Research groups keep asking us for a gripper that does more than open and shut, so I want a three-finger underactuated robot hand: fewer motors than joints, with fingers that settle round whatever they meet. The customers are university and company robotics labs. They bolt it to an arm they already own, crash it now and then, and repair it themselves with hand tools. Count on 20 a year. Parts and bought-in work should stay under €8,000 a hand.

It has to pinch a key off a table with 10 N at the fingertips, wrap a drinks bottle, and change between those grips on command. A 22 kg load hung in the closed hand, shared by the three fingers, must stay there when someone hits the stop and the power goes. Fully open to fully closed in 3 seconds. If a finger hits the table, the finger must survive and be back in service without tools. The labs also want to feel where fingers and palm touch, and to know how the fingers are spread as soon as it's switched on.

The arm side is ISO 9409-1-50-4-M6, with 24 V and RS-485. Stay within 30 W continuous. The arm's payload budget leaves 1.48 kg for the hand including whatever adapts it to the flange. Keep the palm within 105 mm of the arm's flange, and the body without fingers and leads within 130 x 150 mm. It's used indoors in dry, clean rooms. We have our own prototype workshop with mills, lathes and printers, and the usual suppliers around it: foundries, moulders, sheet metal, extrusion, gear cutting, wire forming, heat treatment, plating and board assembly.

## Design

**What 22 kg does to a finger**

The load that sizes this hand is the one it holds with the power off. 22 kg is 216 N, or 72 N on each finger. I place that on the outer link, 92.5 mm from the finger's root joint. The 10 N pinch is small beside it, but the motors must produce the pinch, while the 22 kg only has to be held.

Three fingers with two joints each, plus two fingers that swivel, make eight joints. A motor in every joint would put weight and wiring where the crashes happen. I keep the motors in the body and pull each finger shut with one tendon. A pair of fingers swivels through 90 degrees, from facing the thumb (wrap) to facing each other (pinch), and the thumb stays fixed. The thumb gets a second tendon that holds its root joint back, so its tip can bend alone. That makes four tendons and one swivel: five motors.

The tendon acts at 9 mm on the root joint, so the hanging load puts 72 × 92.5 / 9 = 740 N in it. I use 1 mm braided polyethylene line of 1,900 N, and expect about 1,300 N to remain round its bends.

**Holding without power**

On a drum that winds at 2.5 mm radius, 740 N is 1.85 N m. Through a free-running gear train of about 118:1, the motor would have to hold 16 mN m. A flat 20 mm motor is rated at 7.7, so that route needs a brake on every drive. A single-start worm should do both jobs: its lead angle is atan(0.7 / 8.4) = 4.8 degrees, and friction above about 0.08 locks it.

The drum has to be small. At 5.5 mm winding radius the worm would see 530 N of thrust, close to the 590 N static rating of a thrust bearing that fits. At 2.5 mm it sees 1.85 / 0.0077 = 240 N. The price is a drum only 4 mm thick, bending at roughly 400 MPa, so the spool is hardened 42CrMo4. The wheel is phosphor bronze against a hardened, polished worm.

A 70:13 spur stage and the 22-tooth wheel give 118:1. At an estimated 39.5 per cent efficiency the tendon gets 0.0077 × 118 × 0.395 / 0.0025 = 144 N rated, and 355 N at stall. The pinch asks 10 × 109.5 / 9 = 122 N, plus about 10 N for the return spring. Full closing winds 1.9 turns, which takes 2.5 s at 5,300 rpm.

All five drives use the same housing, worm, wheel and motor, the swivel included. A separate swivel drive could be smaller, but at 20 hands a year the cost target favours batches of 100 identical parts. The swivel gets 0.88 N m at the seat. Turning both seats while their tendons pull 144 N each would cost about 2 × 144 × 0.2 × 17.5 mm = 1.0 N m of friction, more than that, so the hand changes grip with slack tendons. An 18-tooth pinion drives one seat's 44-tooth gear directly and the other through an idler, so the seats turn in opposite directions. The swivel shaft turns 220 degrees over the range, less than one turn, so a magnetic sensor beneath it knows the spread at switch-on.

**Bending in the right order**

The root joint must move first, and the outer joint only once the inner link touches something. Two pin joints would need two springs and two sets of bearings. I make the outer joint a urethane bar, 17 mm free and 6 mm thick, cast into both links. It also gives way sideways in a knock. At 195 N mm/rad and a 4.25 mm tendon arm, against 42 N mm/rad and 9 mm at the pin, the pin turns about ten times as far per newton.

The pin's torsion spring must hold the finger open in any attitude and survive 143 degrees of closing. Wire of 1.1 mm on a 10.4 mm coil, wound up by 38 degrees at the open stop, reaches 133 N mm and about 1,100 MPa when closed, roughly half the strength of good music wire. At the open stop it gives 28 N mm; whether that carries the finger's weight must be worked out.

Moulded links would need tooling for 60 of each a year, so I print them in clear resin. Resin dislikes a tight line under 740 N, so from the hub to its anchor the flexor turns only on hard-anodised 7075 pieces bonded into the links: a track round the hub and fairleads at the mouths, all with at least 3 mm radius. The hub keeps two cheeks of 2.25 mm beside the spring. They bear on the bronze bushing with (740 + 72) / (7.6 × 4.5) = 24 MPa, against about 45 for the resin. Creep under a lasting load and the glue joints aren't in that sum, and must be added before release.

**Coming off before it breaks**

A shear pin would need a spare after each crash. Instead a ring magnet in each seat holds the finger base down. A bead in a part-ring groove centres it and has ramped ends, so a twist lifts it out. I set the air gaps for a pull of about 110 N. Pushed back at 58 mm from the pin, an open finger tips over its 24 mm rim at 110 × 24 / (58 − 24) = 78 N. A 10 N pinch asks 10 × 123 mm = 1.2 N m of the seat, which holds 2.6. Four spring contacts carry power and data across the joint, so nothing has to be unplugged.

**Body, skin and wiring**

The drives stand between two laser-cut aluminium plates 25 mm apart. The controller lies above them, and a milled top plate carries the seats in acetal bushes. Milled guides turn the tendons up through the hollow seats. The shell and palm plate are printed nylon, needing no tools or draft, with vents and a small fan. Gears are turned and hobbed, so each blank has a bore to locate on.

Touch comes from barometer chips under cast rubber: 22 in each finger and 48 in the palm. Finger leads cross the pin in a slack loop and the flexure in a smaller one. Supply and RS-485 leave through a slot under the thumb.

**Building and repairing it**

Bearings and spur gear are pressed onto the bare worm, with the motor plate captive between them. This cartridge slips into its housing, so no pressing force passes through a bearing. The drives go between the plates, then controller, top, shell and wrist. The fingers snap on next, each tendon is tied round a post on the link's back, and the arm adapter follows. Four holes in the spur gear let the motor plate's screws out, so the cartridge comes out again. A motor can be changed with hand tools; a worm bearing also needs a puller and a press.

**Against the brief**

- 22 kg, power off: missed in the flexure and in the line's safety factor, otherwise to be tested. Of the other parts, these stay under their limits at 92.5 mm: thrust bearing 240 of 590 N, upper spool bearing an estimated 490 of 670 N, line 740 of 1,300 N. The bearings' static ratings differ between makes and must be confirmed for the one bought. A load hung at the very fingertip puts 490 × 118.5 / 92.5 = 628 N on that spool bearing, too near its rating, so it must grow too. Lifting practice asks a factor of 7 of fibre line, not 1,300 / 740 = 1.8: it must grow to about 2 mm, and drum and fairleads with it. That only just gives 4 × 1,300 / 740 = 7, or 5.5 with the load at the very tip, which needs 2.3 mm, so the line's strength round its bends must be tested. A drum twice as thick halves the pinch force and puts 480 N on the thrust bearing, or 480 × 118.5 / 92.5 = 615 N with the load at the very tip. Each drive must grow to take a larger thrust bearing and a second spur stage. The flexure isn't in these sums: the line squeezes its 18.5 × 6 mm section with 740 N, or 6.7 MPa, and the bar buckles at 4π² × 195 / 17 = 450 N even when clamped at both ends. A sprung metal pin joint must replace it, at a cost in weight and sideways give. The worm's lock under vibration needs proving, and each flexor's motor needs a power-off brake after all, in case it creeps.
- 10 N pinch: to be tested. 132 N of 144 leaves too little for friction round guide and hub, so the controller lets the motor exceed its rating for a moment before the worm holds the grip. The flexure's bend also changes the levers.
- Key, bottle and change of grip: to be tested. A thin steel nail on each tip is there for the key.
- Closing in 3 s: 2.5 s calculated at rated speed; to be tested under load.
- Crash: to be tested with a slack tendon, and missed with a taut one, which holds the finger down: each tendon needs an overload release, the flexors' set above the 22 kg's pull. An open finger's side arm takes 78 × 58 mm = 4.5 N m before the seat lets go; its resin must be calculated for that.
- Spread at switch-on: met by layout, 220 of the sensor's 360 degrees. Touch: sensitivity to be tested.
- Body: met as drawn, 117.5 × 134 of 130 × 150 mm. Palm to flange: met as drawn, 93.5 of 105 mm. Both must be checked again with the larger drives and the brakes in place.
- Flange: met, with four M6 screws on a 50 mm circle. The adapter has the hole for the flange's 6 mm locating pin; the pin itself isn't included. 24 V and RS-485: connectors drawn; the controller's circuit must still be designed.
- 30 W: missed until the controller has a limit, which isn't in the model yet. All five motors at their rating would take 24 V × 1.3 A = 31 W, so it must hold the supply's average to 30 / 24 = 1.25 A, at some cost in speed. The worms hold a grasp without power, so the average is usually lower. The brakes' current must fit under the same limit.
- 1.48 kg: missed. I estimate 1.7 kg; five metal drives and a load path sized for 22 kg are the reason. The changes above add more, and I see no cheap cure: can your payload budget grow?
- €8,000: not costed; parts and bought-in work must be priced before release. Five like drives, printed links and the absence of hard tooling serve it.
- Dry rooms: met; the vented body has no seals.
- Repair with hand tools: met for motors and whole fingers, missed for worm bearings, so the cartridge must be sold as a spare. Potted boards and cast flexures can't be changed singly.

One trade-off the labs must know: after a power cut the grasp stays shut, and the way to free it by hand is to take out the flexors' anchor screws. A caught hand can't wait for that: each anchor needs a catch that opens without tools under load, shielded from knocks.

I haven't put any of these changes into the model below. All of them hold up its release, and so does the weight unless your budget grows.

design.py (build123d, millimetres) builds the pieces and their assembly, and ends with product, the parts list, where each made piece names the folder of its shop programs. Its other words: bodies: what moves as one, the first standing still; joins: how the copies of a body hold; joints: a tree, each at 0 in the pose drawn; stops: copies that meet at the end of a range; couples: gears, screws, belts and cables; springs: their two ends; cables: drawn only; order: each copy with the way it comes from, and how far; show: about six seconds of the product at work; stands: false if it is held, hung or bolted down; mounted: what a wall, door or bench holds; part_of: the larger machine; yearly: how many are made in a year; spec: the ratings, loads, sizes and flows of such a product; drives: what moves each axis; tools: tool points with their payload. Part 1 of 4:

FILE: design.py
"""Three-finger, tendon-driven, underactuated robot hand: two swivelling fingers and a thumb, five motors."""

import math
from collections import namedtuple
from functools import cache

from build123d import *


# ---------------------------------------------------------------- housing
# Hand frame: Z from the wrist face out through the palm, X from the line of the pair to the thumb.
PAIR_Y, THUMB_X = 31.75, 80
CORNER_R, NOSE_R = 27, 51
NOSE_X, WRIST_X = THUMB_X + CORNER_R - NOSE_R, THUMB_X / 2
SHELL_Z, SEAM_Z, DECK_Z, PARTING_Z, PALM_PLATE_Z, PALM_Z = 3, 48.5, 58, 68.5, 73, 82
WALL, SHELL_WALL, LOWER_T, MIDDLE_T, DRIVE_H = 2.5, 2, 4, 3, 25
LOWER_Z = 8
DRIVE_Z = LOWER_Z + LOWER_T + DRIVE_H / 2
MIDDLE_Z = LOWER_Z + LOWER_T + DRIVE_H
MIDDLE_TOP = MIDDLE_Z + MIDDLE_T
CEILING_Z, WEB_Z, ROOF_Z = 50, 55, 66.5  # underside of the top plate, of its web and of its pocket
SEAT_XY = {"A": (0, -PAIR_Y), "B": (0, PAIR_Y), "T": (THUMB_X, 0)}
BAY_R, BAY_BLEND, RIM_BLEND, HORN_X, THUMB_HORN_X = 27.2, 2.5, 3, 20.5, 82
VENT_D, VENT_PITCH, VENT_ROWS, VENT_Z, SIDE_VENT_X, SIDE_VENT_Z = 3.4, 5.2, 5, 28, 40, 25
SLOT_W, SLOT_X, SLOT_TOP, PANEL_SINK = 14, 88, 32, 0.6


def both_sides(*points):
    return [(x, side * y) for x, y in points for side in (-1, 1)]


def polar(r, angle, centre=(0, 0)):
    return centre[0] + r * math.cos(math.radians(angle)), centre[1] + r * math.sin(math.radians(angle))


SIDE_LEAN = math.degrees(math.atan2(PAIR_Y, NOSE_X) - math.asin((NOSE_R - CORNER_R) / math.hypot(PAIR_Y, NOSE_X)))
SHELL_SCREWS = both_sides((0, 35), (90, 20))
POSTS, POST_D, POST_BORE, POST_SPIGOT, POST_SPIGOT_L = both_sides((11.5, 50.4), (86, 30.5)), 6, 3.2, 4.5, 2
SLOT_TRAVEL = 0.3  # of each pair of locating pins, one stands in a slot that points at the other and is so much longer than wide
EDGE_BREAK = 0.3  # on cut edges that a hand meets
PALM_SCREWS = [(-18, 0), *both_sides((36, 42), (62, 37))]
PALM_SOCKET, ROOF_WINDOW = (42, 0), (16, 64)

# ---------------------------------------------------------------- wrist
WRIST_D, SPIGOT_D, SPIGOT_BORE, SPIGOT_L, BOSS_NECK, BOSS_BORE, BOSS_FLANGE_Z = 89, 76, 64, 7, 70, 48, 3.5
ADAPTER_H, ADAPTER_BORE = 11.5, 25
ARM_PCD, ARM_PILOT, ARM_PILOT_H, ARM_DOWEL = 50, 31.5, 3, 6  # arm flange ISO 9409-1-50-4-M6
BOSS_PCR, SPIGOT_WALL = 28, 3.5
BOSS_SCREWS = both_sides(*[polar(BOSS_PCR, a) for a in (45, 120, 160)])  # between the drives' screws and shafts
BOSS_DOWEL_ANGLES = (60, 180)
BOSS_DOWELS = [polar(BOSS_PCR, a) for a in BOSS_DOWEL_ANGLES]
ARM_SCREWS = [polar(ARM_PCD / 2, a) for a in range(45, 360, 90)]
RADIAL_SCREWS, RADIAL_Z = range(0, 360, 90), -3.8
ADAPTER_DOWEL, ADAPTER_DOWEL_TOP = polar((SPIGOT_D + WRIST_D) / 4, 45), 2.5  # the hand fits its adapter one way only

# ---------------------------------------------------------------- drives, five alike
# Drive frame: origin on the output shaft at mid-height, X along the worm, Y toward the motor.
# The locked flexor holds 72 N at 92.5 from the pin: 740 N in the tendon, 1.85 N m on the spool, 240 N on the wheel's teeth and along the worm
WORM_M, WHEEL_TEETH, WORM_PD, WORM_L, WHEEL_W, WHEEL_D = 0.7, 22, 8.4, 10, 6.4, 18.4
SPUR_M, PINION_TEETH, SPUR_TEETH, SPUR_W, SPUR_SHIFT = 0.4, 13, 70, 2.5, 0.4  # profile shift: out on the pinion, in on the gear
SWIVEL_M, SWIVEL_TEETH, RING_TEETH, RING_W = 0.8, 18, 44, 5
BACKLASH, WORM_BACKLASH = 0.1, 0.04  # x module, off each gear's teeth
WORM_LEAD, LEAD_ANGLE = math.pi * WORM_M, math.degrees(math.atan(WORM_M / WORM_PD))
WORM_Y = (WORM_M * WHEEL_TEETH + WORM_PD) / 2
MOTOR_Y = WORM_Y + SPUR_M * (PINION_TEETH + SPUR_TEETH) / 2
JOURNAL_D, BEARING_D, BEARING_W, SHOULDER_D, LIP_D, END_PLAY = 4, 10, 4, 5.4, 8.6, 0.06  # the worm's radial bearings MR104
THRUST_SEAT_D, THRUST_D, THRUST_W, THRUST_GAP = 3, 8, 3.5, 0.3  # its thrust bearing F3-8M, which bears 590 N at rest
SHAFT_D, SHAFT_BEARING_D, SHAFT_BEARING_W, SHAFT_SHOULDER_D, SHAFT_LIP_D = 5, 16, 5, 7, 11  # the output shaft's bearings 625, which bear 670 N at rest; the upper one takes 490
HOUSING_BACK, HOUSING_FACE, HOUSING_NOSE, HOUSING_HEEL, THROAT_Y, THROAT_R, JAW_T = -12, 11, -9.2, 18.2, 5.8, 1.5, SHAFT_BEARING_W
NOSE_CORNER, THRUST_BOSS_D, THRUST_WALL = 4.5, 11, 1.5  # the rounded corner lets a post's screw pass
THRUST_X = -HOUSING_FACE - THRUST_GAP - THRUST_W
HEEL_RELIEF = (3, 9.5, 6.3)  # the heel's corners are milled away up to this x, from this y and beyond this z
WHEEL_SLOT = (15, 7.6, 9.5)  # length, height, and how far it reaches toward the worm
FOOT_SCREWS = [(-8.5, -6), (8.5, -6)]
PLATE_SCREW_Z, ACCESS_D = 8.5, 5.2  # the plate's screws pass through holes in the spur gear
PLATE_SCREWS = [(WORM_Y, side * PLATE_SCREW_Z) for side in (-1, 1)]
MOTOR_PLATE_T, MOTOR_D, MOTOR_L, STATOR_L, MOTOR_PILOT, MOTOR_SHAFT, MOTOR_PCD = 2, 20, 14, 5, 6, 2, 13
GEAR_X, GEAR_HUB_L, GEAR_SEAT_D = 13.4, 1, 3
GEAR_END = GEAR_X + SPUR_W + GEAR_HUB_L
PINION_L, PINION_HUB, PINION_SCREW_Z = 2.8, (4.5, 6), 4.4  # the motor pinion's teeth; its hub's diameter and end
WHEEL_BORE, WHEEL_HUB_D, WHEEL_HUB_Z, CROSS_PIN_Z, CROSS_PIN_D, CROSS_PIN_L = 6, 11, -7, -5, 2, 10
DISH_D, KNOT_D, KNOT_WAY_R, KNOT_WAY_D = 9.8, 2.8, 4.1, 1.3  # the hollow in the wheel for the spare turns; the knot's pocket in its hub, and the hole that leads there
DRUM_D, DRUM_Z, COLLAR_D, FLANGE_D, FLANGE_T = 4, (0.4, 6.6), 6.8, 10.6, 0.6
GUARD_GAP, GUARD_LEG, GUARD_FOOT, GUARD_WINDOW = 0.3, 9.5, 6, (-0.5, -3)  # the guard's leg and foot begin at this x; its window at this y, inside and outside
PRESS, SLIP, LEAD_IN = 0.02, 0.03, 0.3
TENDON_D, SPARE_TURNS, WORKING_TURNS = 1, 3, 1.9
SPOOL_R, TENDON_Z = (DRUM_D + TENDON_D) / 2, DRIVE_Z + DRUM_Z[0] + TENDON_D * (0.5 + SPARE_TURNS + WORKING_TURNS / 2)
GUIDE_R, GUIDE_W, GUIDE_L, GUIDE_SPIGOT, GUIDE_SCREW_X, GUIDE_BORE = 6, 5.6, 8.2, 5, 5.5, 2
IDLER_Y = SWIVEL_M * SWIVEL_TEETH / 2
IDLER_X = -math.sqrt((SWIVEL_M * (SWIVEL_TEETH + RING_TEETH) / 2) ** 2 - (PAIR_Y - IDLER_Y) ** 2)
RING_Z, WASHER_T, WASHER_D, PINION_W, PINION_BORE, PINION_HUB_D, PINION_TOP, PINION_PIN_Z = 43.5, 1.5, 37, 4.7, 4, 8, 53, 50.5
IDLER_SEAT_D, IDLER_PRESS = 5, 0.035
MAGNET_D, MAGNET_L, MAGNET_SINK = 2.5, 2, 0.8  # the encoders' magnets, each in a pocket in its shaft's end
SWIVEL_SHAFT_FOOT, SWIVEL_BOARD, SENSOR_SCREWS, SENSOR_SOCKET_Y, SENSOR_WASHER_T = -13.9, (9, -11.5, 19), both_sides((0, 8)), 15.8, 0.5  # the board: width; from, to
# x, y, heading, turned over. A, B, T: flexors; E: the thumb's extensor; S: swivel
DRIVES = {"A": (23, -39, 0, 0), "B": (23, 39, 0, 180), "T": (59, -9.4, 180, 0), "E": (59, 9.4, 180, 180), "S": (IDLER_X, IDLER_Y, 180, 0)}
GUIDE_XY = {"A": SEAT_XY["A"], "B": SEAT_XY["B"], "T": (THUMB_X, -3.5), "E": (THUMB_X, 3.5)}
WINDING = {"A": -1, "B": 1, "T": -1, "E": 1}  # +1: the spool winds in counter-clockwise. Each tendon leaves on the worm's side, so that the teeth push against its pull

# ---------------------------------------------------------------- seat and finger base
# Seat frame: origin on the parting face, X the way the finger opens.
SEAT_D, SEAT_FLANGE, SEAT_JOURNAL, SEAT_BORE, SEAT_RELIEF, LEDGE_D, LEDGE_Z = 50.8, 10.2, 32, 20, 30, 18, (-10, -8.5)
SEAT_L, SEAT_WAIST = PARTING_Z - CEILING_Z, (-6.6, -1.8)
BUSH_D, BUSH_FLANGE_D, BUSH_FLANGE_T, BUSH_SINK, BUSH_PRESS, THRUST_PLAY = 35, 38, 1.3, 1, 0.09, 0.2
STOP_PCR, STOP_D, STOP_L, STOP_TOP, STOP_SLOT_W, STOP_SLOT_Z = 21.7, 3, 8, 61.5, 3.5, -4  # the swivel's stop pins, and their slots in the seats
STOP_XY = [polar(STOP_PCR, side * 45, SEAT_XY[key]) for key, side in (("A", 1), ("B", -1))]
CUP_D, CUP_POCKET, CUP_WALL, RING_MAGNET = 36, 5, 1.8, (32, 20, 2)
MAGNET_GAP, CUP_GAP = 0.1, 1.5  # the air under the keeper, over the magnet and over its cup's rim, sets the pull, so that a finger breaks away before its link gives
CUP_H, CUP_FLOOR = CUP_POCKET - CUP_GAP, CUP_POCKET - MAGNET_GAP - RING_MAGNET[2]
BEAD_PCR, BEAD_R, BEAD_ARC, GROOVE_R, RAMP, RAMP_BLEND = 21.6, 2.3, 130, 2.5, 30, 4
RING_PCR, RING_CLOCK = 13, 90 / RING_TEETH  # teeth a quarter pitch off the screws: one gear serves both seats
RING_ANGLES = (0, 110, 250)  # uneven: gear and lock fit their seat one way only
RING_SCREWS = [polar(RING_PCR, a) for a in RING_ANGLES]
LOCK_T, LOCK_SCREWS = 2, both_sides((-3, 21))
KEY_D, KEY_X, KEY_CORNER = 3, -8.4, 2  # the notch that clocks the contact holder, and the clipped corner that clocks its board
EYE_Y, EYE_Z, EYE_W, EYE_SLOT, EYE_WALL = 6, (-22, -19), 4.6, 1.8, 1.1  # the eyes that keep the seat's lead off the tendons
BASE_D, BASE_TOP_D, BASE_STEP, BASE_H, PIN_Z = 48, 41, 2.3, 4.6, 13.5
LUG_Y, LUG_OUT, LUG_FLARE = 9.5, 18.5, 8
KEEPER_D, KEEPER_T = 38, 2
KEEPER_SCREWS, KEEPER_SEAT_Z = both_sides((-10.5, 13), (10.5, 13)), 4.2
PIN_D, PIN_END, PIN_SET_Y, PIN_NECK, PIN_SINK = 4, -18, 14, (3.4, 3.2), 6
TENDON_WAY, TENDON_SINK = (10.4, 2.8), 5.4  # how far from the axis the tendons sweep in the finger base, and how wide; the countersinks at both ends
PCB_T, CONTACT_BOARD, SOCKET_X, POGO_BOARD, POGO_Z, POGO_PITCH = 0.8, (-10, 21.6, 12.4), 17.6, (7, 15), -4.3, 2.54

# ---------------------------------------------------------------- finger
# Finger frame: origin on the pin, X along the finger, Z toward the pads.
FINGER_W, HUB_R, TENDON_R, TENDON_W = 18.5, 10, 9, 4.75
BACK_Z, FACE_Z, PAD_T, PAD_X = -6.5, 7, 6, 8.5
PROXIMAL_L, DISTAL_X, TIP_X, TIP_R = 62, 79, 118.5, 9.5
FLEX_Z, FLEX_T, DOVETAIL_L, DOVETAIL_T = 0.5, 6, 5, 10
WEB_W = 5.4
TIP_FACE_Z, NOSE_C, NOSE_RAD, HUMP_Z, STEP_Z, STEP_X, NAIL_Z = 7.5, (109.5, 3), 4.5, -6.9, -3.7, 99, -0.4
NAIL_L, NAIL_W, NAIL_T, NAIL_SLIT, NAIL_SCREWS = 20, 16.5, 0.6, 1.8, (102.5, 108.5)
FLEXOR_ANCHOR_X, EXTENSOR_ANCHOR_X, ANCHOR_SINK, ANCHOR_THREAD = 92.5, 13.5, 2.3, 5.5
ANCHOR_SPARE = 1.8  # pitches drilled past an anchor's thread, which ends under the flexor's bore
ANCHOR_POST, ANCHOR_FLANGE = (4, 2.2), (7, 1)  # diameter and length of each
# Wherever the flexor turns inside a link, it runs on a metal fairlead, which spreads the load over the resin. Their plans as (x, half width).
HUB_FAIRLEAD, LINK_FAIRLEAD = [(PAD_X, 2.5), (21.5, 2.5)], [(47, 1.8), (PROXIMAL_L, 1.8)]
TIP_FAIRLEAD = [(DISTAL_X, 1.8), (88.5, 1.8), (91, 3), (97, 3)]
FAIRLEAD_BORE, FAIRLEAD_R, TRUMPET_ANGLE, FAIRLEAD_GAP = 1.4, 3, 45, 0.2  # the radius of every face that the tendon bends on; the bond line
FAIRLEAD_TOP, LINK_FAIRLEAD_Z, TIP_ROOF_X = FACE_Z - PCB_T - 0.05, -4.5, 93
EDGE_R, EDGE_Z, EDGE_BACK = 2.2, -6.2, 0.1  # the two saddles that lift the extensor over the spring: their radius, their crowns' height, and how far these lie behind the pocket's walls
ARM_Y, ARM_ROOT_X, ARM_SHOULDER = (-23.5, -19), 10.6, (13.5, 21)
BUSHING_D, SHEATH_D, SHEATH_BORE, SHEATH_SOCKET = 7.6, 1.8, 1.4, 2  # the bushing is also the spring's arbor
GROOVE_W, HUB_LEAVE = 1.6, 61  # the tendons' groove in the hub; the angle at which the flexor leaves it
TRACK_ARC, TRACK_SEAT_R, TRACK_W = (45, 190), 7, FINGER_W
WIRE_D, COIL_R, COIL_PITCH, COIL_Y, FIXED_LEG, FIXED_LEG_ANGLE, LINK_LEG, SPRING_PRELOAD = 1.1, 5.2, 1.15, 6.3, 10.8, 94, 7, 38
COIL_TURNS, SPRING_POCKET = 11, (-5.8, 6.2, 7)
SLIT_W, SLIT_END = 1.8, 148  # the slit for the spring's fixed leg; the angle round the hub at which it ends
SLIT_Y = SPRING_POCKET[2] - SLIT_W / 2
BOARD_W, PROXIMAL_BOARD, DISTAL_BOARD, TIP_BOARD_L, TIP_TILT, TIP_BOARD_R = 15.5, (10.5, 57.5), (83.5, 109), 5.4, 50, 2.4
CELL, CELL_Y, CELL_CAPS, CELL_PORT = (3, 5, 1.2), 4, 3.35, (1, 1.2, 0.4)  # barometer chip; its row; its two capacitors, from its middle; its port's diameter, place and depth
PROXIMAL_CELLS, DISTAL_CELLS, TIP_CELLS = [[(first + pitch * i, y, turn) for i in range(count) for y, turn in ((-CELL_Y, 180), (CELL_Y, 0))]
                                           for first, pitch, count in ((15, 8, 6), (86, 6.6, 4), (0, 0, 1))]
LEAD_Y, ENCODER_LEAD_X, LOOP_X, BRIDGE_X, BRIDGE_Z, BRIDGE_R, LOOP_D, BRIDGE_D = 4.5, 19, 27, (51, 89.3), -6, 5, 2.2, 1.6
BRIDGE_SLIT = 1.8  # the small loop's lead is laid into the back of the distal link through a slit, and potted
OPTIC, OPTIC_Y = (2.5, 4.6, 8), 5.3
FIBRE_D, FIBRE_PITCH, FIBRE_SHORT, LIGHT_WAY_D = 1.3, 2.4, 2, 1.8  # the fibres in the flexure
ENCODER_BOARD, ENCODER_Y = (5, 8), -21.9
GLUE = 0.05

# ---------------------------------------------------------------- electrics
CONTROLLER_Z, CONTROLLER_T, CONTROLLER_X, CONTROLLER_Y, NECK_Y = MIDDLE_TOP + 2, 1.6, (30, 70), 44, 24
CONTROLLER_SCREWS = [(35, 0), *both_sides((45, 40), (92, 21))]
JACK_X, SUPPLY_XY, SUPPLY_H, PALM_BOARD_T = 95.2, (91.45, -12.9), 16.5, 1
SUPPLY_PINS, SUPPLY_PIN_HOLE = [(SUPPLY_XY[0], SUPPLY_XY[1] + side * 3.96 / 2) for side in (-1, 1)], 1.7
TIE_XY, TIE_HEADING, SUPPLY_WIRE_D = (98, -15.5), 30, 1.6
JACK_PEGS, JACK_PEG_HOLE = both_sides((1.8, 5.7)), 3.5
SOCKET_IN = 3.2  # side-entry sockets stand this far in from the board's edge
# x, y, the way the mouth faces
MOTOR_SOCKETS = {"A": (CONTROLLER_X[0] + SOCKET_IN, -11, 180), "B": (CONTROLLER_X[0] + SOCKET_IN, 11, 180), "T": (CONTROLLER_X[1] - SOCKET_IN, -37, 0),
                 "E": (CONTROLLER_X[1] - SOCKET_IN, 37, 0), "S": (CONTROLLER_X[0] + SOCKET_IN, -24, 180)}
FINGER_SOCKETS = {"A": (CONTROLLER_X[0] + SOCKET_IN, -33.9, 180), "B": (CONTROLLER_X[0] + SOCKET_IN, 33.9, 180), "T": (CONTROLLER_X[1] - SOCKET_IN, -27, 0)}
FAN_SOCKET, SWIVEL_SOCKET, PALM_LEAD_XY = (CONTROLLER_X[0] + SOCKET_IN, -40.8, 180), (CONTROLLER_X[0] + SOCKET_IN, 24, 180), (43, -5)
FAN, FAN_T, FAN_PITCH, FAN_HOLE, FAN_R, FAN_HEADING, BRACKET_T = 25, 6, 20, 2.8, 12, -135, 2.5
FAN_NUT_SEAT = 1.5  # the bracket's thickness under the nuts
BRACKET_SCREWS = both_sides((8.5, 4.5))
CELL_INSET = 5.7
PALM_CELLS = [(-20.5 + 7.6 * i, 0, 90) for i in range(4)] + [(x, side * y, side * a) for side in (-1, 1) for x, y, a in [
    *[(*polar(BAY_R + CELL_INSET, a, SEAT_XY["B"]), a) for a in range(-52, 19, 14)],
    *[(*polar(BAY_R + CELL_INSET, a, SEAT_XY["T"]), a) for a in range(100, 171, 14)],
    *[(*polar(s, -SIDE_LEAN, polar(CORNER_R - CELL_INSET - 0.6, 90 - SIDE_LEAN, SEAT_XY["B"])), 90 - SIDE_LEAN) for s in range(27, 68, 8)],
    (38, 7, 0), (40, 17, 0), (43, 28, 0), (50, 37, 90)]]

# ---------------------------------------------------------------- pose and ranges
HAND_Z = 185.8
HAND = Pos(0, 0, HAND_Z) * Rot(178, 18, 118)
SWIVEL, SWIVEL_RANGE = 90, (0, 90)  # 0: the pair faces the thumb; 90: they face each other
HEADING = {"A": 180 + SWIVEL, "B": 180 - SWIVEL, "T": 0}
LIFT, LIFT_RANGE = {"A": 64, "B": 108, "T": 30}, (7, 150)  # pin joint, from flat and open: from the side arm on its lug to the pad on the palm
BEND_RANGE = (0, 90)  # over the last degrees the two pads rub


# ================================================================ features
PITCH = {1.6: 0.35, 2: 0.4, 2.5: 0.45, 3: 0.5, 4: 0.7, 6: 1}
CLEAR = {2: 2.2, 2.5: 2.7, 3: 3.4, 6: 6.6}
UP, DOWN = (0, 0, 1), (0, 0, -1)
LOW = (Align.CENTER, Align.CENTER, Align.MIN)
Bore = namedtuple("Bore", "at along d depth kind sink blind spare", defaults=("drill", 0, False, 0))
Slot = namedtuple("Slot", "at heading width depth")  # from an underside, upward


def tapped(at, along, d, depth, blind=False, spare=3):
    return Bore(at, along, d, depth, "tap", 0, blind, spare)


def sunk(at, along, d, depth):
    """Clearance hole for an ISO 10642 screw."""
    return Bore(at, along, CLEAR[d], depth, "drill", 2.24 * d)


def pilot_depth(hole):
    """A blind thread is drilled deeper by its spare pitches, a blind reamed hole by 0.6."""
    if not hole.blind:
        return hole.depth
    return hole.depth + (hole.spare * PITCH[hole.d] if hole.kind == "tap" else 0.6 if hole.kind == "ream" else 0)


def drill(holes):
    """Cuts holes into the piece that is being built."""
    for hole in holes:
        r = hole.d / 2
        points = [(0, 0), (hole.sink / 2, 0), (r, hole.sink / 2 - r)] if hole.sink else [(0, 0), (r, 0)]
        points.append((r, hole.depth))
        if hole.blind and hole.kind == "tap":
            core = r - PITCH[hole.d] / 2
            points += [(core, hole.depth), (core, pilot_depth(hole)), (0, pilot_depth(hole) + 0.6 * core)]
        elif hole.blind and hole.kind == "ream":
            points += [(r - 0.1, hole.depth), (r - 0.1, pilot_depth(hole)), (0, pilot_depth(hole))]
        else:
            points.append((0, hole.depth + (0.6 * r if hole.blind and hole.kind == "drill" else 0)))
        add(Plane(hole.at, z_dir=hole.along) * turned(points), mode=Mode.SUBTRACT)


def locating_slot(slot):
    """The room of a slot that holds a pin by its flanks alone, with its lead-in."""
    with BuildPart() as p:
        with BuildSketch(Plane(slot.at, x_dir=(1, 0, 0))):
            SlotCenterToCenter(SLOT_TRAVEL, slot.width + 2 * LEAD_IN, rotation=slot.heading)
        extrude(amount=LEAD_IN, taper=45)
        extrude(p.faces().sort_by(Axis.Z)[-1], slot.depth - LEAD_IN)
    return p.part


def turned(profile):
    """A solid of revolution about Z from its (radius, z) corners."""
    with BuildPart() as p:
        with BuildSketch(Plane.XZ):
            Polygon(*profile, align=None)
        revolve(axis=Axis.Z)
    return p.part


def ring_profile(bore, outside, z0, z1, c=0.2):
    a, b = bore / 2, outside / 2
    return [(a + c, z0), (b - c, z0), (b, z0 + c), (b, z1 - c), (b - c, z1), (a + c, z1), (a, z1 - c), (a, z0 + c)]


def block(xs, ys, zs, mode=Mode.ADD):
    with Locations((sum(xs) / 2, sum(ys) / 2, sum(zs) / 2)):
        Box(abs(xs[1] - xs[0]), abs(ys[1] - ys[0]), abs(zs[1] - zs[0]), mode=mode)


def disc(d, z0, z1, at=((0, 0),), mode=Mode.ADD):
    with Locations(*[(x, y, min(z0, z1)) for x, y in at]):
        Cylinder(d / 2, abs(z1 - z0), align=LOW, mode=mode)


def tube(path, d):
    """A round bar along a path."""
    with BuildPart() as p:
        with BuildSketch(Plane(path @ 0, z_dir=path % 0)):
            Circle(d / 2)
        sweep(path=path)
    return p.part


def tooth_gap(module, teeth, backlash, shift, addendum=1.15):
    """The gap between the first two teeth, of which the first stands on +X. Involute, 20 degrees."""
    pitch, pressure = module * teeth / 2, math.radians(20)
    base, root, over = pitch * math.cos(pressure), pitch + (shift - 1.25) * module, pitch + (shift + addendum) * module
    involute = lambda a: math.tan(a) - a
    half = lambda r: math.degrees((math.pi / 2 - backlash + 2 * shift * math.tan(pressure)) / teeth + involute(pressure) - involute(math.acos(min(base / r, 1))))
    foot = base if base > root + 0.35 * module else root
    flank = lambda r, side: polar(r, 180 / teeth + side * (180 / teeth - half(r)))
    with BuildSketch() as s:
        with BuildLine():
            for side in (-1, 1):
                ThreePointArc(*[flank(r, side) for r in (foot, (foot + over) / 2, over)])
                if foot > root:
                    Line(flank(root, side), flank(foot, side))
            for r in (root, over):
                ThreePointArc(flank(r, -1), polar(r, 180 / teeth), flank(r, 1))
        make_face()
    return s.sketch


def gear_blank(module, teeth, bore, z0, z1, hub=None, outside=None):
    """Profile of a gear blank, with lead-ins at its bore and at its teeth's ends; hub: its diameter and the z at which it ends."""
    r, tip, c, edge = bore / 2, outside / 2 if outside else module * (teeth / 2 + 1), 0.2, 0.75 * module
    low, high = (min(z0, hub[1]), max(z1, hub[1])) if hub else (z0, z1)
    under = [(hub[0] / 2 - c, low), (hub[0] / 2, low + c), (hub[0] / 2, z0)] if low < z0 else []
    over = [(hub[0] / 2, z1), (hub[0] / 2, high - c), (hub[0] / 2 - c, high)] if high > z1 else []
    return [(r + LEAD_IN, low), *under, (tip - edge, z0), (tip, z0 + edge), (tip, z1 - edge), (tip - edge, z1), *over, (r + LEAD_IN, high), (r, high - LEAD_IN), (r, low + LEAD_IN)]


def gear(module, teeth, profile, z0, z1, shift=0):
    with BuildPart() as p:
        add(turned(profile))
        with BuildSketch(Plane.XY.offset(z0)):
            with PolarLocations(0, teeth):
                add(tooth_gap(module, teeth, BACKLASH, shift))
        extrude(amount=z1 - z0, mode=Mode.SUBTRACT)
    return p.part


def meshed(centre, teeth, phase, other, other_teeth):
    """The angle at which a gear at `other` must stand to mesh with one at `centre`."""
    line = math.degrees(math.atan2(other[1] - centre[1], other[0] - centre[0]))
    return (line + 180 - (phase - line) * teeth / other_teeth + 180 / other_teeth) % (360 / other_teeth)


# ================================================================ housing
@cache
def plan(inset=0):
    """The housing's outline: two corners about the swivel axes, flat sides, a round nose."""
    r, nose, a = CORNER_R - inset, NOSE_R - inset, 90 - SIDE_LEAN
    with BuildSketch() as s:
        with BuildLine():
            for side in (-1, 1):
                corner = (0, side * PAIR_Y)
                ThreePointArc(polar(r, 180, corner), polar(r, side * 135, corner), polar(r, side * a, corner))
                Line(polar(r, side * a, corner), polar(nose, side * a, (NOSE_X, 0)))
            ThreePointArc(polar(nose, -a, (NOSE_X, 0)), (NOSE_X + nose, 0), polar(nose, a, (NOSE_X, 0)))
            Line((-r, -PAIR_Y), (-r, PAIR_Y))
        make_face()
    return s.sketch


def near(vertices, *points):
    return [min(vertices, key=lambda v: math.dist((v.X, v.Y), point)) for point in points]


@cache
def bay(side):
    """The room round one swivelling seat, open to the housing's corner."""
    far, horn_y = 80, PAIR_Y + math.sqrt(BAY_R ** 2 - HORN_X ** 2)
    with BuildSketch() as s:
        with BuildLine():
            ThreePointArc((0, side * (PAIR_Y - BAY_R)), (BAY_R, side * PAIR_Y), (HORN_X, side * horn_y))
            Polyline((HORN_X, side * horn_y), (HORN_X, side * far), (-far, side * far), (-far, side * (PAIR_Y - BAY_R)), (0, side * (PAIR_Y - BAY_R)))
        make_face()
        fillet(near(s.vertices(), (HORN_X, side * horn_y)), 3)
    return s.sketch


@cache
def palm_outline(inset=0):
    with BuildSketch() as s:
        add(plan())
        add([bay(-1), bay(1)], mode=Mode.SUBTRACT)
        with Locations(SEAT_XY["T"]):
            Circle(BAY_R, mode=Mode.SUBTRACT)
        with Locations((THUMB_HORN_X + NOSE_R, 0)):
            Rectangle(2 * NOSE_R, 3 * NOSE_R, mode=Mode.SUBTRACT)
        fillet(near(s.vertices(), *both_sides((THUMB_HORN_X, BAY_R), (THUMB_HORN_X, NOSE_R))), 6)
        fillet(near(s.vertices(), *both_sides((HORN_X, PAIR_Y + CORNER_R), (-CORNER_R, PAIR_Y - BAY_R))), 3)
        if inset:
            offset(amount=-inset, mode=Mode.REPLACE)
    return s.sketch


def vents():
    """Each vent's place on the outer wall and its outward direction: a grid on each corner, of which A's lies before the fan, and one on the flat side of finger B."""
    steps = [(k - (VENT_ROWS - 1) / 2) * VENT_PITCH for k in range(VENT_ROWS)]
    start = polar(CORNER_R, 90 - SIDE_LEAN, SEAT_XY["B"])
    columns = [(polar(CORNER_R, a := side * FAN_HEADING + math.degrees(s / CORNER_R), SEAT_XY[key]), VENT_Z, a) for key, side in (("A", 1), ("B", -1)) for s in steps]
    columns += [(polar(SIDE_VENT_X - start[0] + s, -SIDE_LEAN, start), SIDE_VENT_Z, 90 - SIDE_LEAN) for s in steps]
    return [Plane((*xy, z + dz), z_dir=(*polar(1, a), 0)) for xy, z, a in columns for dz in steps]


def make_shell():
    with BuildPart() as p:
        extrude(Pos(0, 0, SHELL_Z) * plan(), SEAM_Z - SHELL_Z)
        fillet(p.edges().group_by(Axis.Z)[0], 3)
        with BuildSketch(Plane.XY.offset(SLOT_TOP - 2)):  # the sunk strip over the cables' slot
            with Locations((NOSE_X + NOSE_R, 0)):
                Rectangle(SLOT_W, SLOT_W)
            add(plan(PANEL_SINK), mode=Mode.SUBTRACT)
        extrude(amount=SEAM_Z, mode=Mode.SUBTRACT)
        extrude(Pos(0, 0, SHELL_Z + SHELL_WALL) * plan(SHELL_WALL), SEAM_Z, mode=Mode.SUBTRACT)
        disc(8, SHELL_Z + SHELL_WALL, LOWER_Z, SHELL_SCREWS)
        disc(BOSS_NECK + 0.6, SHELL_Z, LOWER_Z, [(WRIST_X, 0)], Mode.SUBTRACT)
        with BuildSketch(Plane.YZ.offset(SLOT_X)):
            RectangleRounded(SLOT_W, 2 * SLOT_TOP, 2)
        extrude(amount=NOSE_R, mode=Mode.SUBTRACT)
        with Locations(*vents()):
            Cylinder(VENT_D / 2, 3 * SHELL_WALL, mode=Mode.SUBTRACT)
        drill([sunk((x, y, SHELL_Z), UP, 3, LOWER_Z - SHELL_Z) for x, y in SHELL_SCREWS])
    return p.part


# The two posts beside the swivel's gears locate the plate, one in a reamed hole and one in a slot; the other two stand free in their holes
TOP_PLATE_SLOT = Slot((*POSTS[1], CEILING_Z), 90, POST_SPIGOT, POST_SPIGOT_L + 0.3)
TOP_PLATE_HOLES = [
    Bore((*POSTS[0], CEILING_Z), UP, POST_SPIGOT, POST_SPIGOT_L + 0.1, "ream", POST_SPIGOT + 2 * LEAD_IN, True),
    *[Bore((x, y, CEILING_Z), UP, POST_SPIGOT + SLOT_TRAVEL, POST_SPIGOT_L + 0.3, "flat", POST_SPIGOT + 2 * LEAD_IN) for x, y in POSTS[2:]],
    *[tapped((x, y, CEILING_Z), UP, 3, DECK_Z - CEILING_Z) for x, y in POSTS[:2]],
    *[tapped((x, y, CEILING_Z), UP, 3, 8.5, True) for x, y in POSTS[2:]],
    *[tapped((THUMB_X + x, y, CEILING_Z), UP, 2.5, DECK_Z - CEILING_Z) for x, y in LOCK_SCREWS],
    *[Bore((x, y, CEILING_Z), UP, STOP_D - PRESS, DECK_Z - CEILING_Z + 0.3, "ream") for x, y in STOP_XY],
    *[Bore((x, y, ROOF_Z), UP, CLEAR[3], PARTING_Z - ROOF_Z) for x, y in PALM_SCREWS],
    Bore((*PALM_SCREWS[0], CEILING_Z), UP, 6.2, ROOF_Z - CEILING_Z, "flat")]


@cache
def top_pocket():
    """Under the palm, a wall is left round the bays, the thumb's well and the posts."""
    corner, wall = 3.5, 2
    with BuildSketch() as inner:
        add(plan(WALL + corner))
        add([offset(bay(side), wall + corner, mode=Mode.PRIVATE) for side in (-1, 1)], mode=Mode.SUBTRACT)
        for d, centres in ((SEAT_D + 2 * wall + 0.4, [SEAT_XY["T"]]), (9, POSTS[2:])):
            with Locations(*centres):
                Circle(d / 2 + corner, mode=Mode.SUBTRACT)
    with BuildSketch() as s:
        add(max(inner.faces(), key=lambda face: face.area))
        offset(amount=corner, mode=Mode.REPLACE)
    return s.sketch


@cache
def web_pocket():
    """Under the decks, all but the bosses of seats and screws is milled away."""
    corner = 3.5
    with BuildSketch() as inner:
        add(plan(WALL + corner))
        for d, centres in ((WASHER_D + 4, SEAT_XY.values()), (9, POSTS), (8, STOP_XY), (9, [(THUMB_X + x, y) for x, y in LOCK_SCREWS])):
            with Locations(*centres):
                Circle(d / 2 + corner, mode=Mode.SUBTRACT)
    with BuildSketch() as s:
        add(max(inner.faces(), key=lambda face: face.area))
        offset(amount=corner, mode=Mode.REPLACE)
    return s.sketch


def make_top_plate():
    with BuildPart() as p:
        extrude(Pos(0, 0, SEAM_Z) * plan(), PARTING_Z - SEAM_Z)
        for side in (-1, 1):
            room = Solid.extrude((Pos(0, 0, DECK_Z) * bay(side)).face(), (0, 0, PARTING_Z))
            add(room.fillet(BAY_BLEND, [e for e in room.edges().group_by(Axis.Z)[0] if max(abs(e.center().X), abs(e.center().Y)) < 70]), mode=Mode.SUBTRACT)
        rim = [e for e in p.edges() if DECK_Z - 0.01 < e.center().Z < PARTING_Z - 0.01 and plan().wire().distance_to((e.center().X, e.center().Y, 0)) < 0.01
               and e.bounding_box().min.Z > DECK_Z - 0.01]
        fillet(rim, RIM_BLEND)
        extrude(Pos(0, 0, SEAM_Z) * plan(WALL), CEILING_Z - SEAM_Z, mode=Mode.SUBTRACT)
        extrude(Pos(0, 0, CEILING_Z) * web_pocket(), WEB_Z - CEILING_Z, mode=Mode.SUBTRACT)
        extrude(Pos(0, 0, CEILING_Z) * top_pocket(), ROOF_Z - CEILING_Z, mode=Mode.SUBTRACT)
        disc(SEAT_D + 0.4, DECK_Z, PARTING_Z, [SEAT_XY["T"]], Mode.SUBTRACT)
        disc(BUSH_FLANGE_D + 0.4, DECK_Z - BUSH_SINK, DECK_Z + 0.5, SEAT_XY.values(), Mode.SUBTRACT)
        disc(BUSH_D, CEILING_Z, DECK_Z, SEAT_XY.values(), Mode.SUBTRACT)
        disc(WASHER_D + 1, CEILING_Z, CEILING_Z + THRUST_PLAY, [SEAT_XY["A"], SEAT_XY["B"]], Mode.SUBTRACT)
        with BuildSketch(Plane.XY.offset(ROOF_Z)):
            with Locations(PALM_SOCKET):
                RectangleRounded(*ROOF_WINDOW, 4)
        extrude(amount=PARTING_Z - ROOF_Z, mode=Mode.SUBTRACT)
        add(locating_slot(TOP_PLATE_SLOT), mode=Mode.SUBTRACT)
        drill(TOP_PLATE_HOLES)
        chamfer(p.faces().sort_by(Axis.Z)[-1].edges(), EDGE_BREAK)
    return p.part


def in_drive(key, x, y):
    """A point of a drive, in the hand's plan."""
    dx, dy, heading, over = DRIVES[key]
    spot = (Pos(dx, dy) * Rot(0, 0, heading) * Rot(over, 0, 0) * Pos(x, y)).position
    return spot.X, spot.Y


def guide_heading(key):
    """From a tendon guide along the tangent to its spool."""
    (gx, gy), (sx, sy) = GUIDE_XY[key], DRIVES[key][:2]
    return math.degrees(math.atan2(sy - gy, sx - gx) - WINDING[key] * math.asin(SPOOL_R / math.hypot(sx - gx, sy - gy)))


def in_fan(x, y):
    return polar(y, FAN_HEADING + 90, polar(x, FAN_HEADING, SEAT_XY["A"]))


FOOT_XY = [in_drive(key, *xy) for key in DRIVES for xy in FOOT_SCREWS]
GUIDE_SCREWS = [polar(GUIDE_SCREW_X, guide_heading(key), GUIDE_XY[key]) for key in GUIDE_XY]
LOWER_DOWELS = [(WRIST_X + x, y) for x, y in BOSS_DOWELS]
LOWER_PLATE_HOLES = [
    *[sunk((x, y, 0), UP, 2.5, LOWER_T) for x, y in FOOT_XY],
    *[tapped((WRIST_X + x, y, 0), UP, 3, LOWER_T) for x, y in BOSS_SCREWS],
    *[tapped((x, y, 0), UP, 3, LOWER_T) for x, y in SHELL_SCREWS],
    *[tapped((*in_fan(*xy), 0), UP, 2.5, LOWER_T) for xy in BRACKET_SCREWS],
    *[tapped((IDLER_X + x, IDLER_Y + y, 0), UP, 2.5, LOWER_T) for x, y in SENSOR_SCREWS],
    Bore((*LOWER_DOWELS[0], 0), UP, 3 + SLIP, LOWER_T, "ream", 3 + 2 * LEAD_IN),
    Bore((*TIE_XY, 0), UP, 3, LOWER_T)]
LOWER_PLATE_SLOT = Slot((*LOWER_DOWELS[1], 0), sum(BOSS_DOWEL_ANGLES) / 2 - 90, 3 + SLIP, LOWER_T)
MIDDLE_PLATE_HOLES = [
    *[sunk((x, y, MIDDLE_T), DOWN, 2.5, MIDDLE_T) for x, y in FOOT_XY],
    *[Bore((x, y, MIDDLE_T), DOWN, POST_SPIGOT, MIDDLE_T, "ream") for x, y in POSTS],
    *[tapped((x, y, MIDDLE_T), DOWN, 2.5, MIDDLE_T) for x, y in CONTROLLER_SCREWS],
    *[Bore((x, y, MIDDLE_T), DOWN, GUIDE_SPIGOT + 0.1, MIDDLE_T) for x, y in GUIDE_XY.values()],
    *[Bore((x, y, MIDDLE_T), DOWN, CLEAR[2.5], MIDDLE_T) for x, y in GUIDE_SCREWS],
    Bore((IDLER_X, -IDLER_Y, MIDDLE_T), DOWN, IDLER_SEAT_D, MIDDLE_T, "ream")]


def window(centre, w, h, r=2, turn=0):
    with Locations(centre):
        RectangleRounded(w, h, r, rotation=turn, mode=Mode.SUBTRACT)


def drive_openings():
    """Both plates hold the shafts' outer rings and let the spur gears dip into them."""
    with Locations(*[spot[:2] for spot in DRIVES.values()]):
        Circle(SHAFT_LIP_D / 2, mode=Mode.SUBTRACT)
    for key in DRIVES:
        window(in_drive(key, GEAR_X + SPUR_W / 2, WORM_Y), SPUR_W + 1.6, 15.5, 1)


@cache
def lower_plate_outline():
    with BuildSketch() as s:
        add(plan(SHELL_WALL + 0.4))
        drive_openings()
        window((SLOT_X + 12, 0), 26, 24, 3)  # cables
        for x, y in POSTS[:2]:  # the driver reaches the post screws
            window((x, math.copysign(abs(y) + 4.5, y)), 6.2, 15, 3)
        for x, y in POSTS[2:]:
            heading = math.degrees(math.atan2(y, x - NOSE_X))
            window(polar(4, heading, (x, y)), 15, 7, 3, heading)
        for side in (-1, 1):
            window((58.5, side * 37), 31, 12, 4, -side * SIDE_LEAN)
            window((79, side * 13), 10, 20, 4)
        for centre, w, h in (((WRIST_X - 7.5, 0), 26, 20), ((-2, -22), 28, 14), ((-10.5, 38.5), 13, 15), ((-2, 23), 34, 8.5)):
            window(centre, w, h, 4)
    return s.sketch


@cache
def middle_plate_outline():
    with BuildSketch() as s:
        add(plan(SHELL_WALL + 0.4))
        drive_openings()
        window((SLOT_X + 12.5, -4), 30, 28, 1.5)  # network jack and supply socket
        for x, y in both_sides(in_fan(FAN_R + 12.5, 0)):  # the fan stands in one corner
            window((x, y), 31, 60, 2, math.copysign(FAN_HEADING, y))
        for centre in both_sides((21.5, 14)):  # motor leads
            window(centre, 21, 14, 3)
        for centre in both_sides((68, 35)):
            window(centre, 22, 9, 3)
        for centre, w, h in (((42, 0), 7, 22), ((-4.5, 22), 21, 7), ((-4.5, -19.5), 21, 11), *[(spot, 21, 8) for spot in both_sides((62, 22.5))]):
            window(centre, w, h, 3)
    return s.sketch


def make_lower_plate():
    with BuildPart() as p:
        extrude(lower_plate_outline(), LOWER_T)
        add(locating_slot(LOWER_PLATE_SLOT), mode=Mode.SUBTRACT)
        drill(LOWER_PLATE_HOLES)
    return p.part


def make_middle_plate():
    with BuildPart() as p:
        extrude(middle_plate_outline(), MIDDLE_T)
        drill(MIDDLE_PLATE_HOLES)
    return p.part


POST_L, POST_PRESSED, POST_SLIPPED = CEILING_Z - MIDDLE_TOP, (POST_SPIGOT + IDLER_PRESS) / 2, (POST_SPIGOT - SLIP) / 2
POST_PROFILE = [(POST_BORE / 2, 0.2 - MIDDLE_T), (POST_PRESSED - LEAD_IN, 0.2 - MIDDLE_T), (POST_PRESSED, 0.2 + LEAD_IN - MIDDLE_T), (POST_PRESSED, 0), (POST_D / 2, 0), (POST_D / 2, POST_L),
                (POST_SLIPPED, POST_L), (POST_SLIPPED, POST_L + POST_SPIGOT_L - LEAD_IN), (POST_SLIPPED - LEAD_IN, POST_L + POST_SPIGOT_L), (POST_BORE / 2, POST_L + POST_SPIGOT_L)]


def make_post():
    return turned(POST_PROFILE)


def radial(r, angle, z):
    return (*polar(r, angle), z), (*polar(-1, angle), 0)


BOSS_PROFILE = [(SPIGOT_D / 2 - SPIGOT_WALL, -SPIGOT_L + 0.2), (SPIGOT_D / 2 - 0.8, -SPIGOT_L + 0.2), (SPIGOT_D / 2 - SLIP, -SPIGOT_L + 1), (SPIGOT_D / 2 - SLIP, 0), (WRIST_D / 2 - 0.3, 0),
                (WRIST_D / 2, 0.3), (WRIST_D / 2, SHELL_Z - 0.3), (BOSS_NECK / 2, SHELL_Z - 0.3), (BOSS_NECK / 2, LOWER_Z - 0.5), (BOSS_NECK / 2 - 0.5, LOWER_Z),
                (BOSS_BORE / 2, LOWER_Z), (BOSS_BORE / 2, BOSS_FLANGE_Z), (SPIGOT_BORE / 2, BOSS_FLANGE_Z), (SPIGOT_BORE / 2, 0), (SPIGOT_D / 2 - SPIGOT_WALL, -0.5)]
BOSS_HOLES = [*[Bore((x, y, LOWER_Z), DOWN, CLEAR[3], LOWER_Z - BOSS_FLANGE_Z) for x, y in BOSS_SCREWS],
              *[Bore((x, y, LOWER_Z), DOWN, 3 - PRESS, LOWER_Z - BOSS_FLANGE_Z, "ream") for x, y in BOSS_DOWELS],
              Bore((*ADAPTER_DOWEL, 0), UP, 3 + SLIP, SHELL_Z - 0.3, "ream", 3 + 2 * LEAD_IN),
              *[tapped(*radial(SPIGOT_D / 2, a, RADIAL_Z), 2.5, SPIGOT_WALL + 0.1) for a in RADIAL_SCREWS]]


def make_wrist_boss():
    with BuildPart() as p:
        add(turned(BOSS_PROFILE))
        drill(BOSS_HOLES)
    return p.part

ADAPTER_PROFILE = [(ADAPTER_BORE / 2 + EDGE_BREAK, -ADAPTER_H - ARM_PILOT_H), (ARM_PILOT / 2 - 0.5, -ADAPTER_H - ARM_PILOT_H), (ARM_PILOT / 2 - PRESS, -ADAPTER_H - ARM_PILOT_H + 0.5),
                   (ARM_PILOT / 2 - PRESS, -ADAPTER_H), (WRIST_D / 2 - 0.5, -ADAPTER_H), (WRIST_D / 2, 0.5 - ADAPTER_H), (WRIST_D / 2, -0.3), (WRIST_D / 2 - 0.3, 0),
                   (SPIGOT_D / 2 + 0.6, 0), (SPIGOT_D / 2, -0.6), (SPIGOT_D / 2, -SPIGOT_L), (ADAPTER_BORE / 2 + EDGE_BREAK, -SPIGOT_L),
                   (ADAPTER_BORE / 2, -SPIGOT_L - EDGE_BREAK), (ADAPTER_BORE / 2, EDGE_BREAK - ADAPTER_H - ARM_PILOT_H)]
ADAPTER_HOLES = [*[Bore((x, y, -SPIGOT_L), DOWN, CLEAR[6], ADAPTER_H - SPIGOT_L) for x, y in ARM_SCREWS],
                 Bore((ARM_PCD / 2, 0, -SPIGOT_L), DOWN, ARM_DOWEL, ADAPTER_H - SPIGOT_L, "ream"),
                 Bore((*ADAPTER_DOWEL, 0), DOWN, 3 - PRESS, ADAPTER_H, "ream"),
                 *[sunk(*radial(WRIST_D / 2, a, RADIAL_Z), 2.5, (WRIST_D - SPIGOT_D) / 2 + 0.1) for a in RADIAL_SCREWS]]


def make_arm_adapter():
    with BuildPart() as p:
        add(turned(ADAPTER_PROFILE))
        drill(ADAPTER_HOLES)
    return p.part


# ================================================================ palm
PALM_BAY, PALM_SOCKET_WAY, CHIP_ROOM = ((WRIST_X + 1, 0), 20, 64), (14, 9), 2  # under the board's chips and its socket
PALM_MARGIN, PALM_RIDGE = 1.3, (0.6, 0.5)  # the pad's rim round the board; width and height of the mould's ridge, which locates the board


def cells(places, face):
    """The barometer chips and their capacitors on a board's face. The rubber is cast round them, and runs in through each chip's port."""
    port_d, port_y, port_l = CELL_PORT
    with BuildPart() as p:
        with Locations(*[face * Pos(x, y) * Rot(0, 0, turn) for x, y, turn in places]):
            Box(*CELL, align=LOW)
            with Locations((0, 0.15 - CELL_CAPS)):
                Box(CELL[0] + 0.2, 1.8, 0.6, align=LOW)
            with Locations((0, port_y, CELL[2] - port_l)):
                Cylinder(port_d / 2, port_l, align=LOW, mode=Mode.SUBTRACT)
    return p.part


def palm_underside():
    """The room that the chips and the socket take under the palm board."""
    with BuildPart() as p:
        with BuildSketch():
            with Locations(PALM_BAY[0]):
                RectangleRounded(*PALM_BAY[1:], 4)
        extrude(amount=-CHIP_ROOM)
        with BuildSketch():
            with Locations(PALM_SOCKET):
                SlotOverall(*PALM_SOCKET_WAY, rotation=90)
        extrude(amount=-7)
    return p.part


def make_palm_plate():
    height = PALM_PLATE_Z - PARTING_Z
    with BuildPart() as p:
        extrude(palm_outline(), height)
        add(Pos(0, 0, height) * palm_underside(), mode=Mode.SUBTRACT)
        disc(4, 0, height, PALM_SCREWS, Mode.SUBTRACT)
    return p.part


def make_palm_board():
    with BuildPart() as p:
        extrude(palm_outline(PALM_MARGIN), PALM_BOARD_T)
    return p.part


def make_palm_pad():
    with BuildPart() as p:
        extrude(palm_outline(), PALM_Z - PALM_PLATE_Z)
        fillet(p.edges().group_by(Axis.Z)[-1], 2)
        extrude(palm_outline(PALM_MARGIN), PALM_BOARD_T, mode=Mode.SUBTRACT)
        extrude(palm_outline(PALM_MARGIN - PALM_RIDGE[0]), PALM_RIDGE[1], mode=Mode.SUBTRACT)
        add(cells(PALM_CELLS, Pos(0, 0, PALM_BOARD_T)), mode=Mode.SUBTRACT)
    return p.part


# ================================================================ drive
HOUSING_END_HOLES = [Bore((HOUSING_FACE, WORM_Y, 0), (-1, 0, 0), BEARING_D, 2 * HOUSING_FACE + 0.1, "bore", BEARING_D + 2 * LEAD_IN, True),
                     Bore((HOUSING_FACE, WORM_Y, 0), (-1, 0, 0), THRUST_D + SLIP, HOUSING_FACE - THRUST_X, "bore", 0, True),
                     Bore((HOUSING_FACE, WORM_Y, 0), (-1, 0, 0), THRUST_SEAT_D + 1, HOUSING_FACE - THRUST_X + THRUST_WALL),
                     *[tapped((HOUSING_FACE, y, z), (-1, 0, 0), 2, 5, True) for y, z in PLATE_SCREWS]]
HOUSING_JAW_HOLES = {side: [Bore((0, 0, side * DRIVE_H / 2), (0, 0, -side), SHAFT_BEARING_D, 2 * LEAD_IN, "mouth", SHAFT_BEARING_D + 2 * LEAD_IN),
                            *[tapped((x, y, side * DRIVE_H / 2), (0, 0, -side), 2.5, JAW_T) for x, y in FOOT_SCREWS]] for side in (-1, 1)}
HOUSING_JAW_HOLES[1].append(Bore((0, 0, DRIVE_H / 2), DOWN, SHAFT_BEARING_D, DRIVE_H, "bore"))  # both seats in line; the two plates shut the bearings in


def make_drive_housing():
    """A C-frame, the same either way up: the output shaft runs in its jaws, the worm in its back. The tendon's pull drives the worm into the boss."""
    with BuildPart() as p:
        with BuildSketch(Plane.YZ.offset(HOUSING_BACK)):
            with Locations(((HOUSING_NOSE + HOUSING_HEEL) / 2, 0)):
                Rectangle(HOUSING_HEEL - HOUSING_NOSE, DRIVE_H)
            window((THROAT_Y - 10, 0), 20, DRIVE_H - 2 * JAW_T, THROAT_R)
        extrude(amount=HOUSING_FACE - HOUSING_BACK)
        fillet(p.edges().filter_by(Axis.Z).group_by(Axis.Y)[0].group_by(Axis.X)[0], NOSE_CORNER)
        with BuildSketch(Plane.YZ.offset(HOUSING_BACK)):
            with Locations((WORM_Y, 0)):
                Circle(THRUST_BOSS_D / 2)
        extrude(amount=THRUST_X - THRUST_WALL - HOUSING_BACK)
        with BuildSketch(Plane.XZ):
            RectangleRounded(*WHEEL_SLOT[:2], 1.6)
        extrude(amount=-WHEEL_SLOT[2], mode=Mode.SUBTRACT)
        x, y, z = HEEL_RELIEF
        with BuildSketch(Plane.XZ.offset(-y)):
            with Locations(*both_sides((x - DRIVE_H / 2, z + DRIVE_H / 2))):
                RectangleRounded(DRIVE_H, DRIVE_H, 4.5)
        extrude(amount=y - HOUSING_HEEL, mode=Mode.SUBTRACT)
        drill(HOUSING_END_HOLES + HOUSING_JAW_HOLES[1] + HOUSING_JAW_HOLES[-1])
    return p.part


MOTOR_SCREWS = [(MOTOR_Y, side * MOTOR_PCD / 2) for side in (-1, 1)]  # above and below the pinion, clear of the spur gear
MOTOR_PLATE_HOLES = [*[sunk((x, y, MOTOR_PLATE_T), DOWN, 2, MOTOR_PLATE_T) for x, y in PLATE_SCREWS + MOTOR_SCREWS],
                     Bore((MOTOR_Y, 0, MOTOR_PLATE_T), DOWN, MOTOR_PILOT, MOTOR_PLATE_T, "ream")]


@cache
def motor_plate_outline():
    with BuildSketch() as s:
        with BuildLine():
            top, r = DRIVE_H / 2 - 0.5, MOTOR_D / 2
            Polyline((MOTOR_Y, r), (HOUSING_HEEL, top), (THROAT_Y, top), (THROAT_Y, -top), (HOUSING_HEEL, -top), (MOTOR_Y, -r))
            ThreePointArc((MOTOR_Y, -r), (MOTOR_Y + r, 0), (MOTOR_Y, r))
        make_face()
        fillet(s.vertices().group_by(Axis.X)[0], 2)
        with Locations((WORM_Y, 0)):
            Circle(LIP_D / 2, mode=Mode.SUBTRACT)
    return s.sketch


def make_motor_plate():
    with BuildPart() as p:
        extrude(motor_plate_outline(), MOTOR_PLATE_T)
        drill(MOTOR_PLATE_HOLES)
    return p.part


WORM_TIP, WORM_ROOT = WORM_PD / 2 + WORM_M, WORM_PD / 2 - 1.25 * WORM_M
WORM_GAP = WORM_LEAD / 2 + WORM_BACKLASH * WORM_M - 2.5 * WORM_M * math.tan(math.radians(20))  # at the root
WORM_SPAN = HOUSING_FACE - BEARING_W - END_PLAY
JOURNAL_R, THRUST_SEAT_R, SHAFT_R = (JOURNAL_D + 0.004) / 2, (THRUST_SEAT_D + 0.004) / 2, (SHAFT_D + 0.004) / 2  # k5
WORM_PROFILE = [(0, THRUST_X + 0.5), (THRUST_SEAT_R - 0.3, THRUST_X + 0.5), (THRUST_SEAT_R, THRUST_X + 0.8), (THRUST_SEAT_R, THRUST_X + THRUST_W),
                (JOURNAL_R - 0.1, THRUST_X + THRUST_W), (JOURNAL_R, -HOUSING_FACE), (JOURNAL_R, -WORM_SPAN), (SHOULDER_D / 2, -WORM_SPAN),
                (SHOULDER_D / 2, -WORM_L / 2), (WORM_TIP - 0.6, -WORM_L / 2), (WORM_TIP, 0.6 - WORM_L / 2), (WORM_TIP, WORM_L / 2 - 0.6), (WORM_TIP - 0.6, WORM_L / 2),
                (SHOULDER_D / 2, WORM_L / 2), (SHOULDER_D / 2, WORM_SPAN), (JOURNAL_R, WORM_SPAN), (JOURNAL_R, GEAR_X - 0.2), (JOURNAL_R - 0.2, GEAR_X),
                ((GEAR_SEAT_D + PRESS) / 2, GEAR_X), ((GEAR_SEAT_D + PRESS) / 2, GEAR_END - 0.3), (GEAR_SEAT_D / 2 - 0.3, GEAR_END), (0, GEAR_END)]


def make_worm():
    """Single start, right-handed, hardened and polished; its lead angle of 4.8 degrees locks the grasp."""
    over = WORM_TIP + 0.1
    wide = WORM_GAP / 2 + (over - WORM_ROOT) * math.tan(math.radians(20))
    with BuildPart() as groove:
        with BuildSketch(Plane.XZ):
            Polygon((WORM_ROOT, -WORM_GAP / 2), (over, -wide), (over, wide), (WORM_ROOT, WORM_GAP / 2), align=None)
        sweep(path=Edge.make_helix(WORM_LEAD, WORM_LEAD, WORM_PD / 2), is_frenet=True)
    with BuildPart() as p:
        add(turned(WORM_PROFILE))
        for turn in range(-3, 3):
            add(Pos(0, 0, turn * WORM_LEAD) * groove.part, mode=Mode.SUBTRACT)
    return p.part


WHEEL_PROFILE = [(WHEEL_BORE / 2 + LEAD_IN, WHEEL_HUB_Z), (WHEEL_HUB_D / 2 - 0.2, WHEEL_HUB_Z), (WHEEL_HUB_D / 2, WHEEL_HUB_Z + 0.2), (WHEEL_HUB_D / 2, -WHEEL_W / 2),
                 *ring_profile(DISH_D, WHEEL_D, -WHEEL_W / 2, WHEEL_W / 2, LEAD_IN)[1:7], (DISH_D / 2, 0), (WHEEL_BORE / 2, 0), (WHEEL_BORE / 2, WHEEL_HUB_Z + LEAD_IN)]
WHEEL_THROAT_R, WHEEL_THROAT_D = 4, WORM_M * (WHEEL_TEETH + 2)
WHEEL_HOLES = [Bore(*radial(WHEEL_HUB_D / 2, 180, CROSS_PIN_Z), CROSS_PIN_D - PRESS, WHEEL_HUB_D, "ream"),
               Bore(*radial(WHEEL_HUB_D / 2, 90, CROSS_PIN_Z), KNOT_D, WHEEL_HUB_D / 2 - 2),
               Bore((0, KNOT_WAY_R, 0), DOWN, KNOT_WAY_D, -CROSS_PIN_Z)]


def wheel_shift(z):
    """How far the worm's pitch cylinder falls back from the wheel at z, in modules."""
    return (math.hypot(WORM_PD / 2, z) - WORM_PD / 2) / WORM_M


def make_worm_wheel():
    """Throated: rim and teeth wrap the worm, so that each tooth bears on a line across its face.
    Drawn bronze CuSn8; its teeth bend at 95 MPa under the 22 kg, or 160 if one bears it all."""
    with BuildPart() as gap:
        for z in (1.05 * WHEEL_W * (k / 4 - 0.5) for k in range(5)):
            twist = math.degrees(z * math.tan(math.radians(LEAD_ANGLE)) / (WORM_M * WHEEL_TEETH / 2))
            with BuildSketch(Plane.XY.offset(z).rotated((0, 0, twist))):
                add(tooth_gap(WORM_M, WHEEL_TEETH, WORM_BACKLASH, wheel_shift(z), 1.4))
        loft()
    with BuildPart() as p:
        add(turned(WHEEL_PROFILE))
        Torus(WHEEL_THROAT_D / 2 + WHEEL_THROAT_R, WHEEL_THROAT_R, mode=Mode.SUBTRACT)
        with PolarLocations(0, WHEEL_TEETH):
            add(gap.part, mode=Mode.SUBTRACT)
        drill(WHEEL_HOLES)
    return p.part


SPUR_PROFILE = gear_blank(SPUR_M, SPUR_TEETH, GEAR_SEAT_D, 0, SPUR_W, (8, SPUR_W + GEAR_HUB_L), SPUR_M * (SPUR_TEETH + 2 - 2 * SPUR_SHIFT))
SPUR_HOLES = [Bore((*polar(PLATE_SCREW_Z, a - 180 / SPUR_TEETH), SPUR_W), DOWN, ACCESS_D, SPUR_W) for a in range(0, 360, 90)]
PINION_PROFILE = gear_blank(SPUR_M, PINION_TEETH, MOTOR_SHAFT + 0.01, 0, PINION_L, PINION_HUB, SPUR_M * (PINION_TEETH + 2 + 2 * SPUR_SHIFT))
PINION_HOLES = [tapped(*radial(PINION_HUB[0] / 2, 180, PINION_SCREW_Z), 1.6, (PINION_HUB[0] - MOTOR_SHAFT) / 2 + 0.45)]
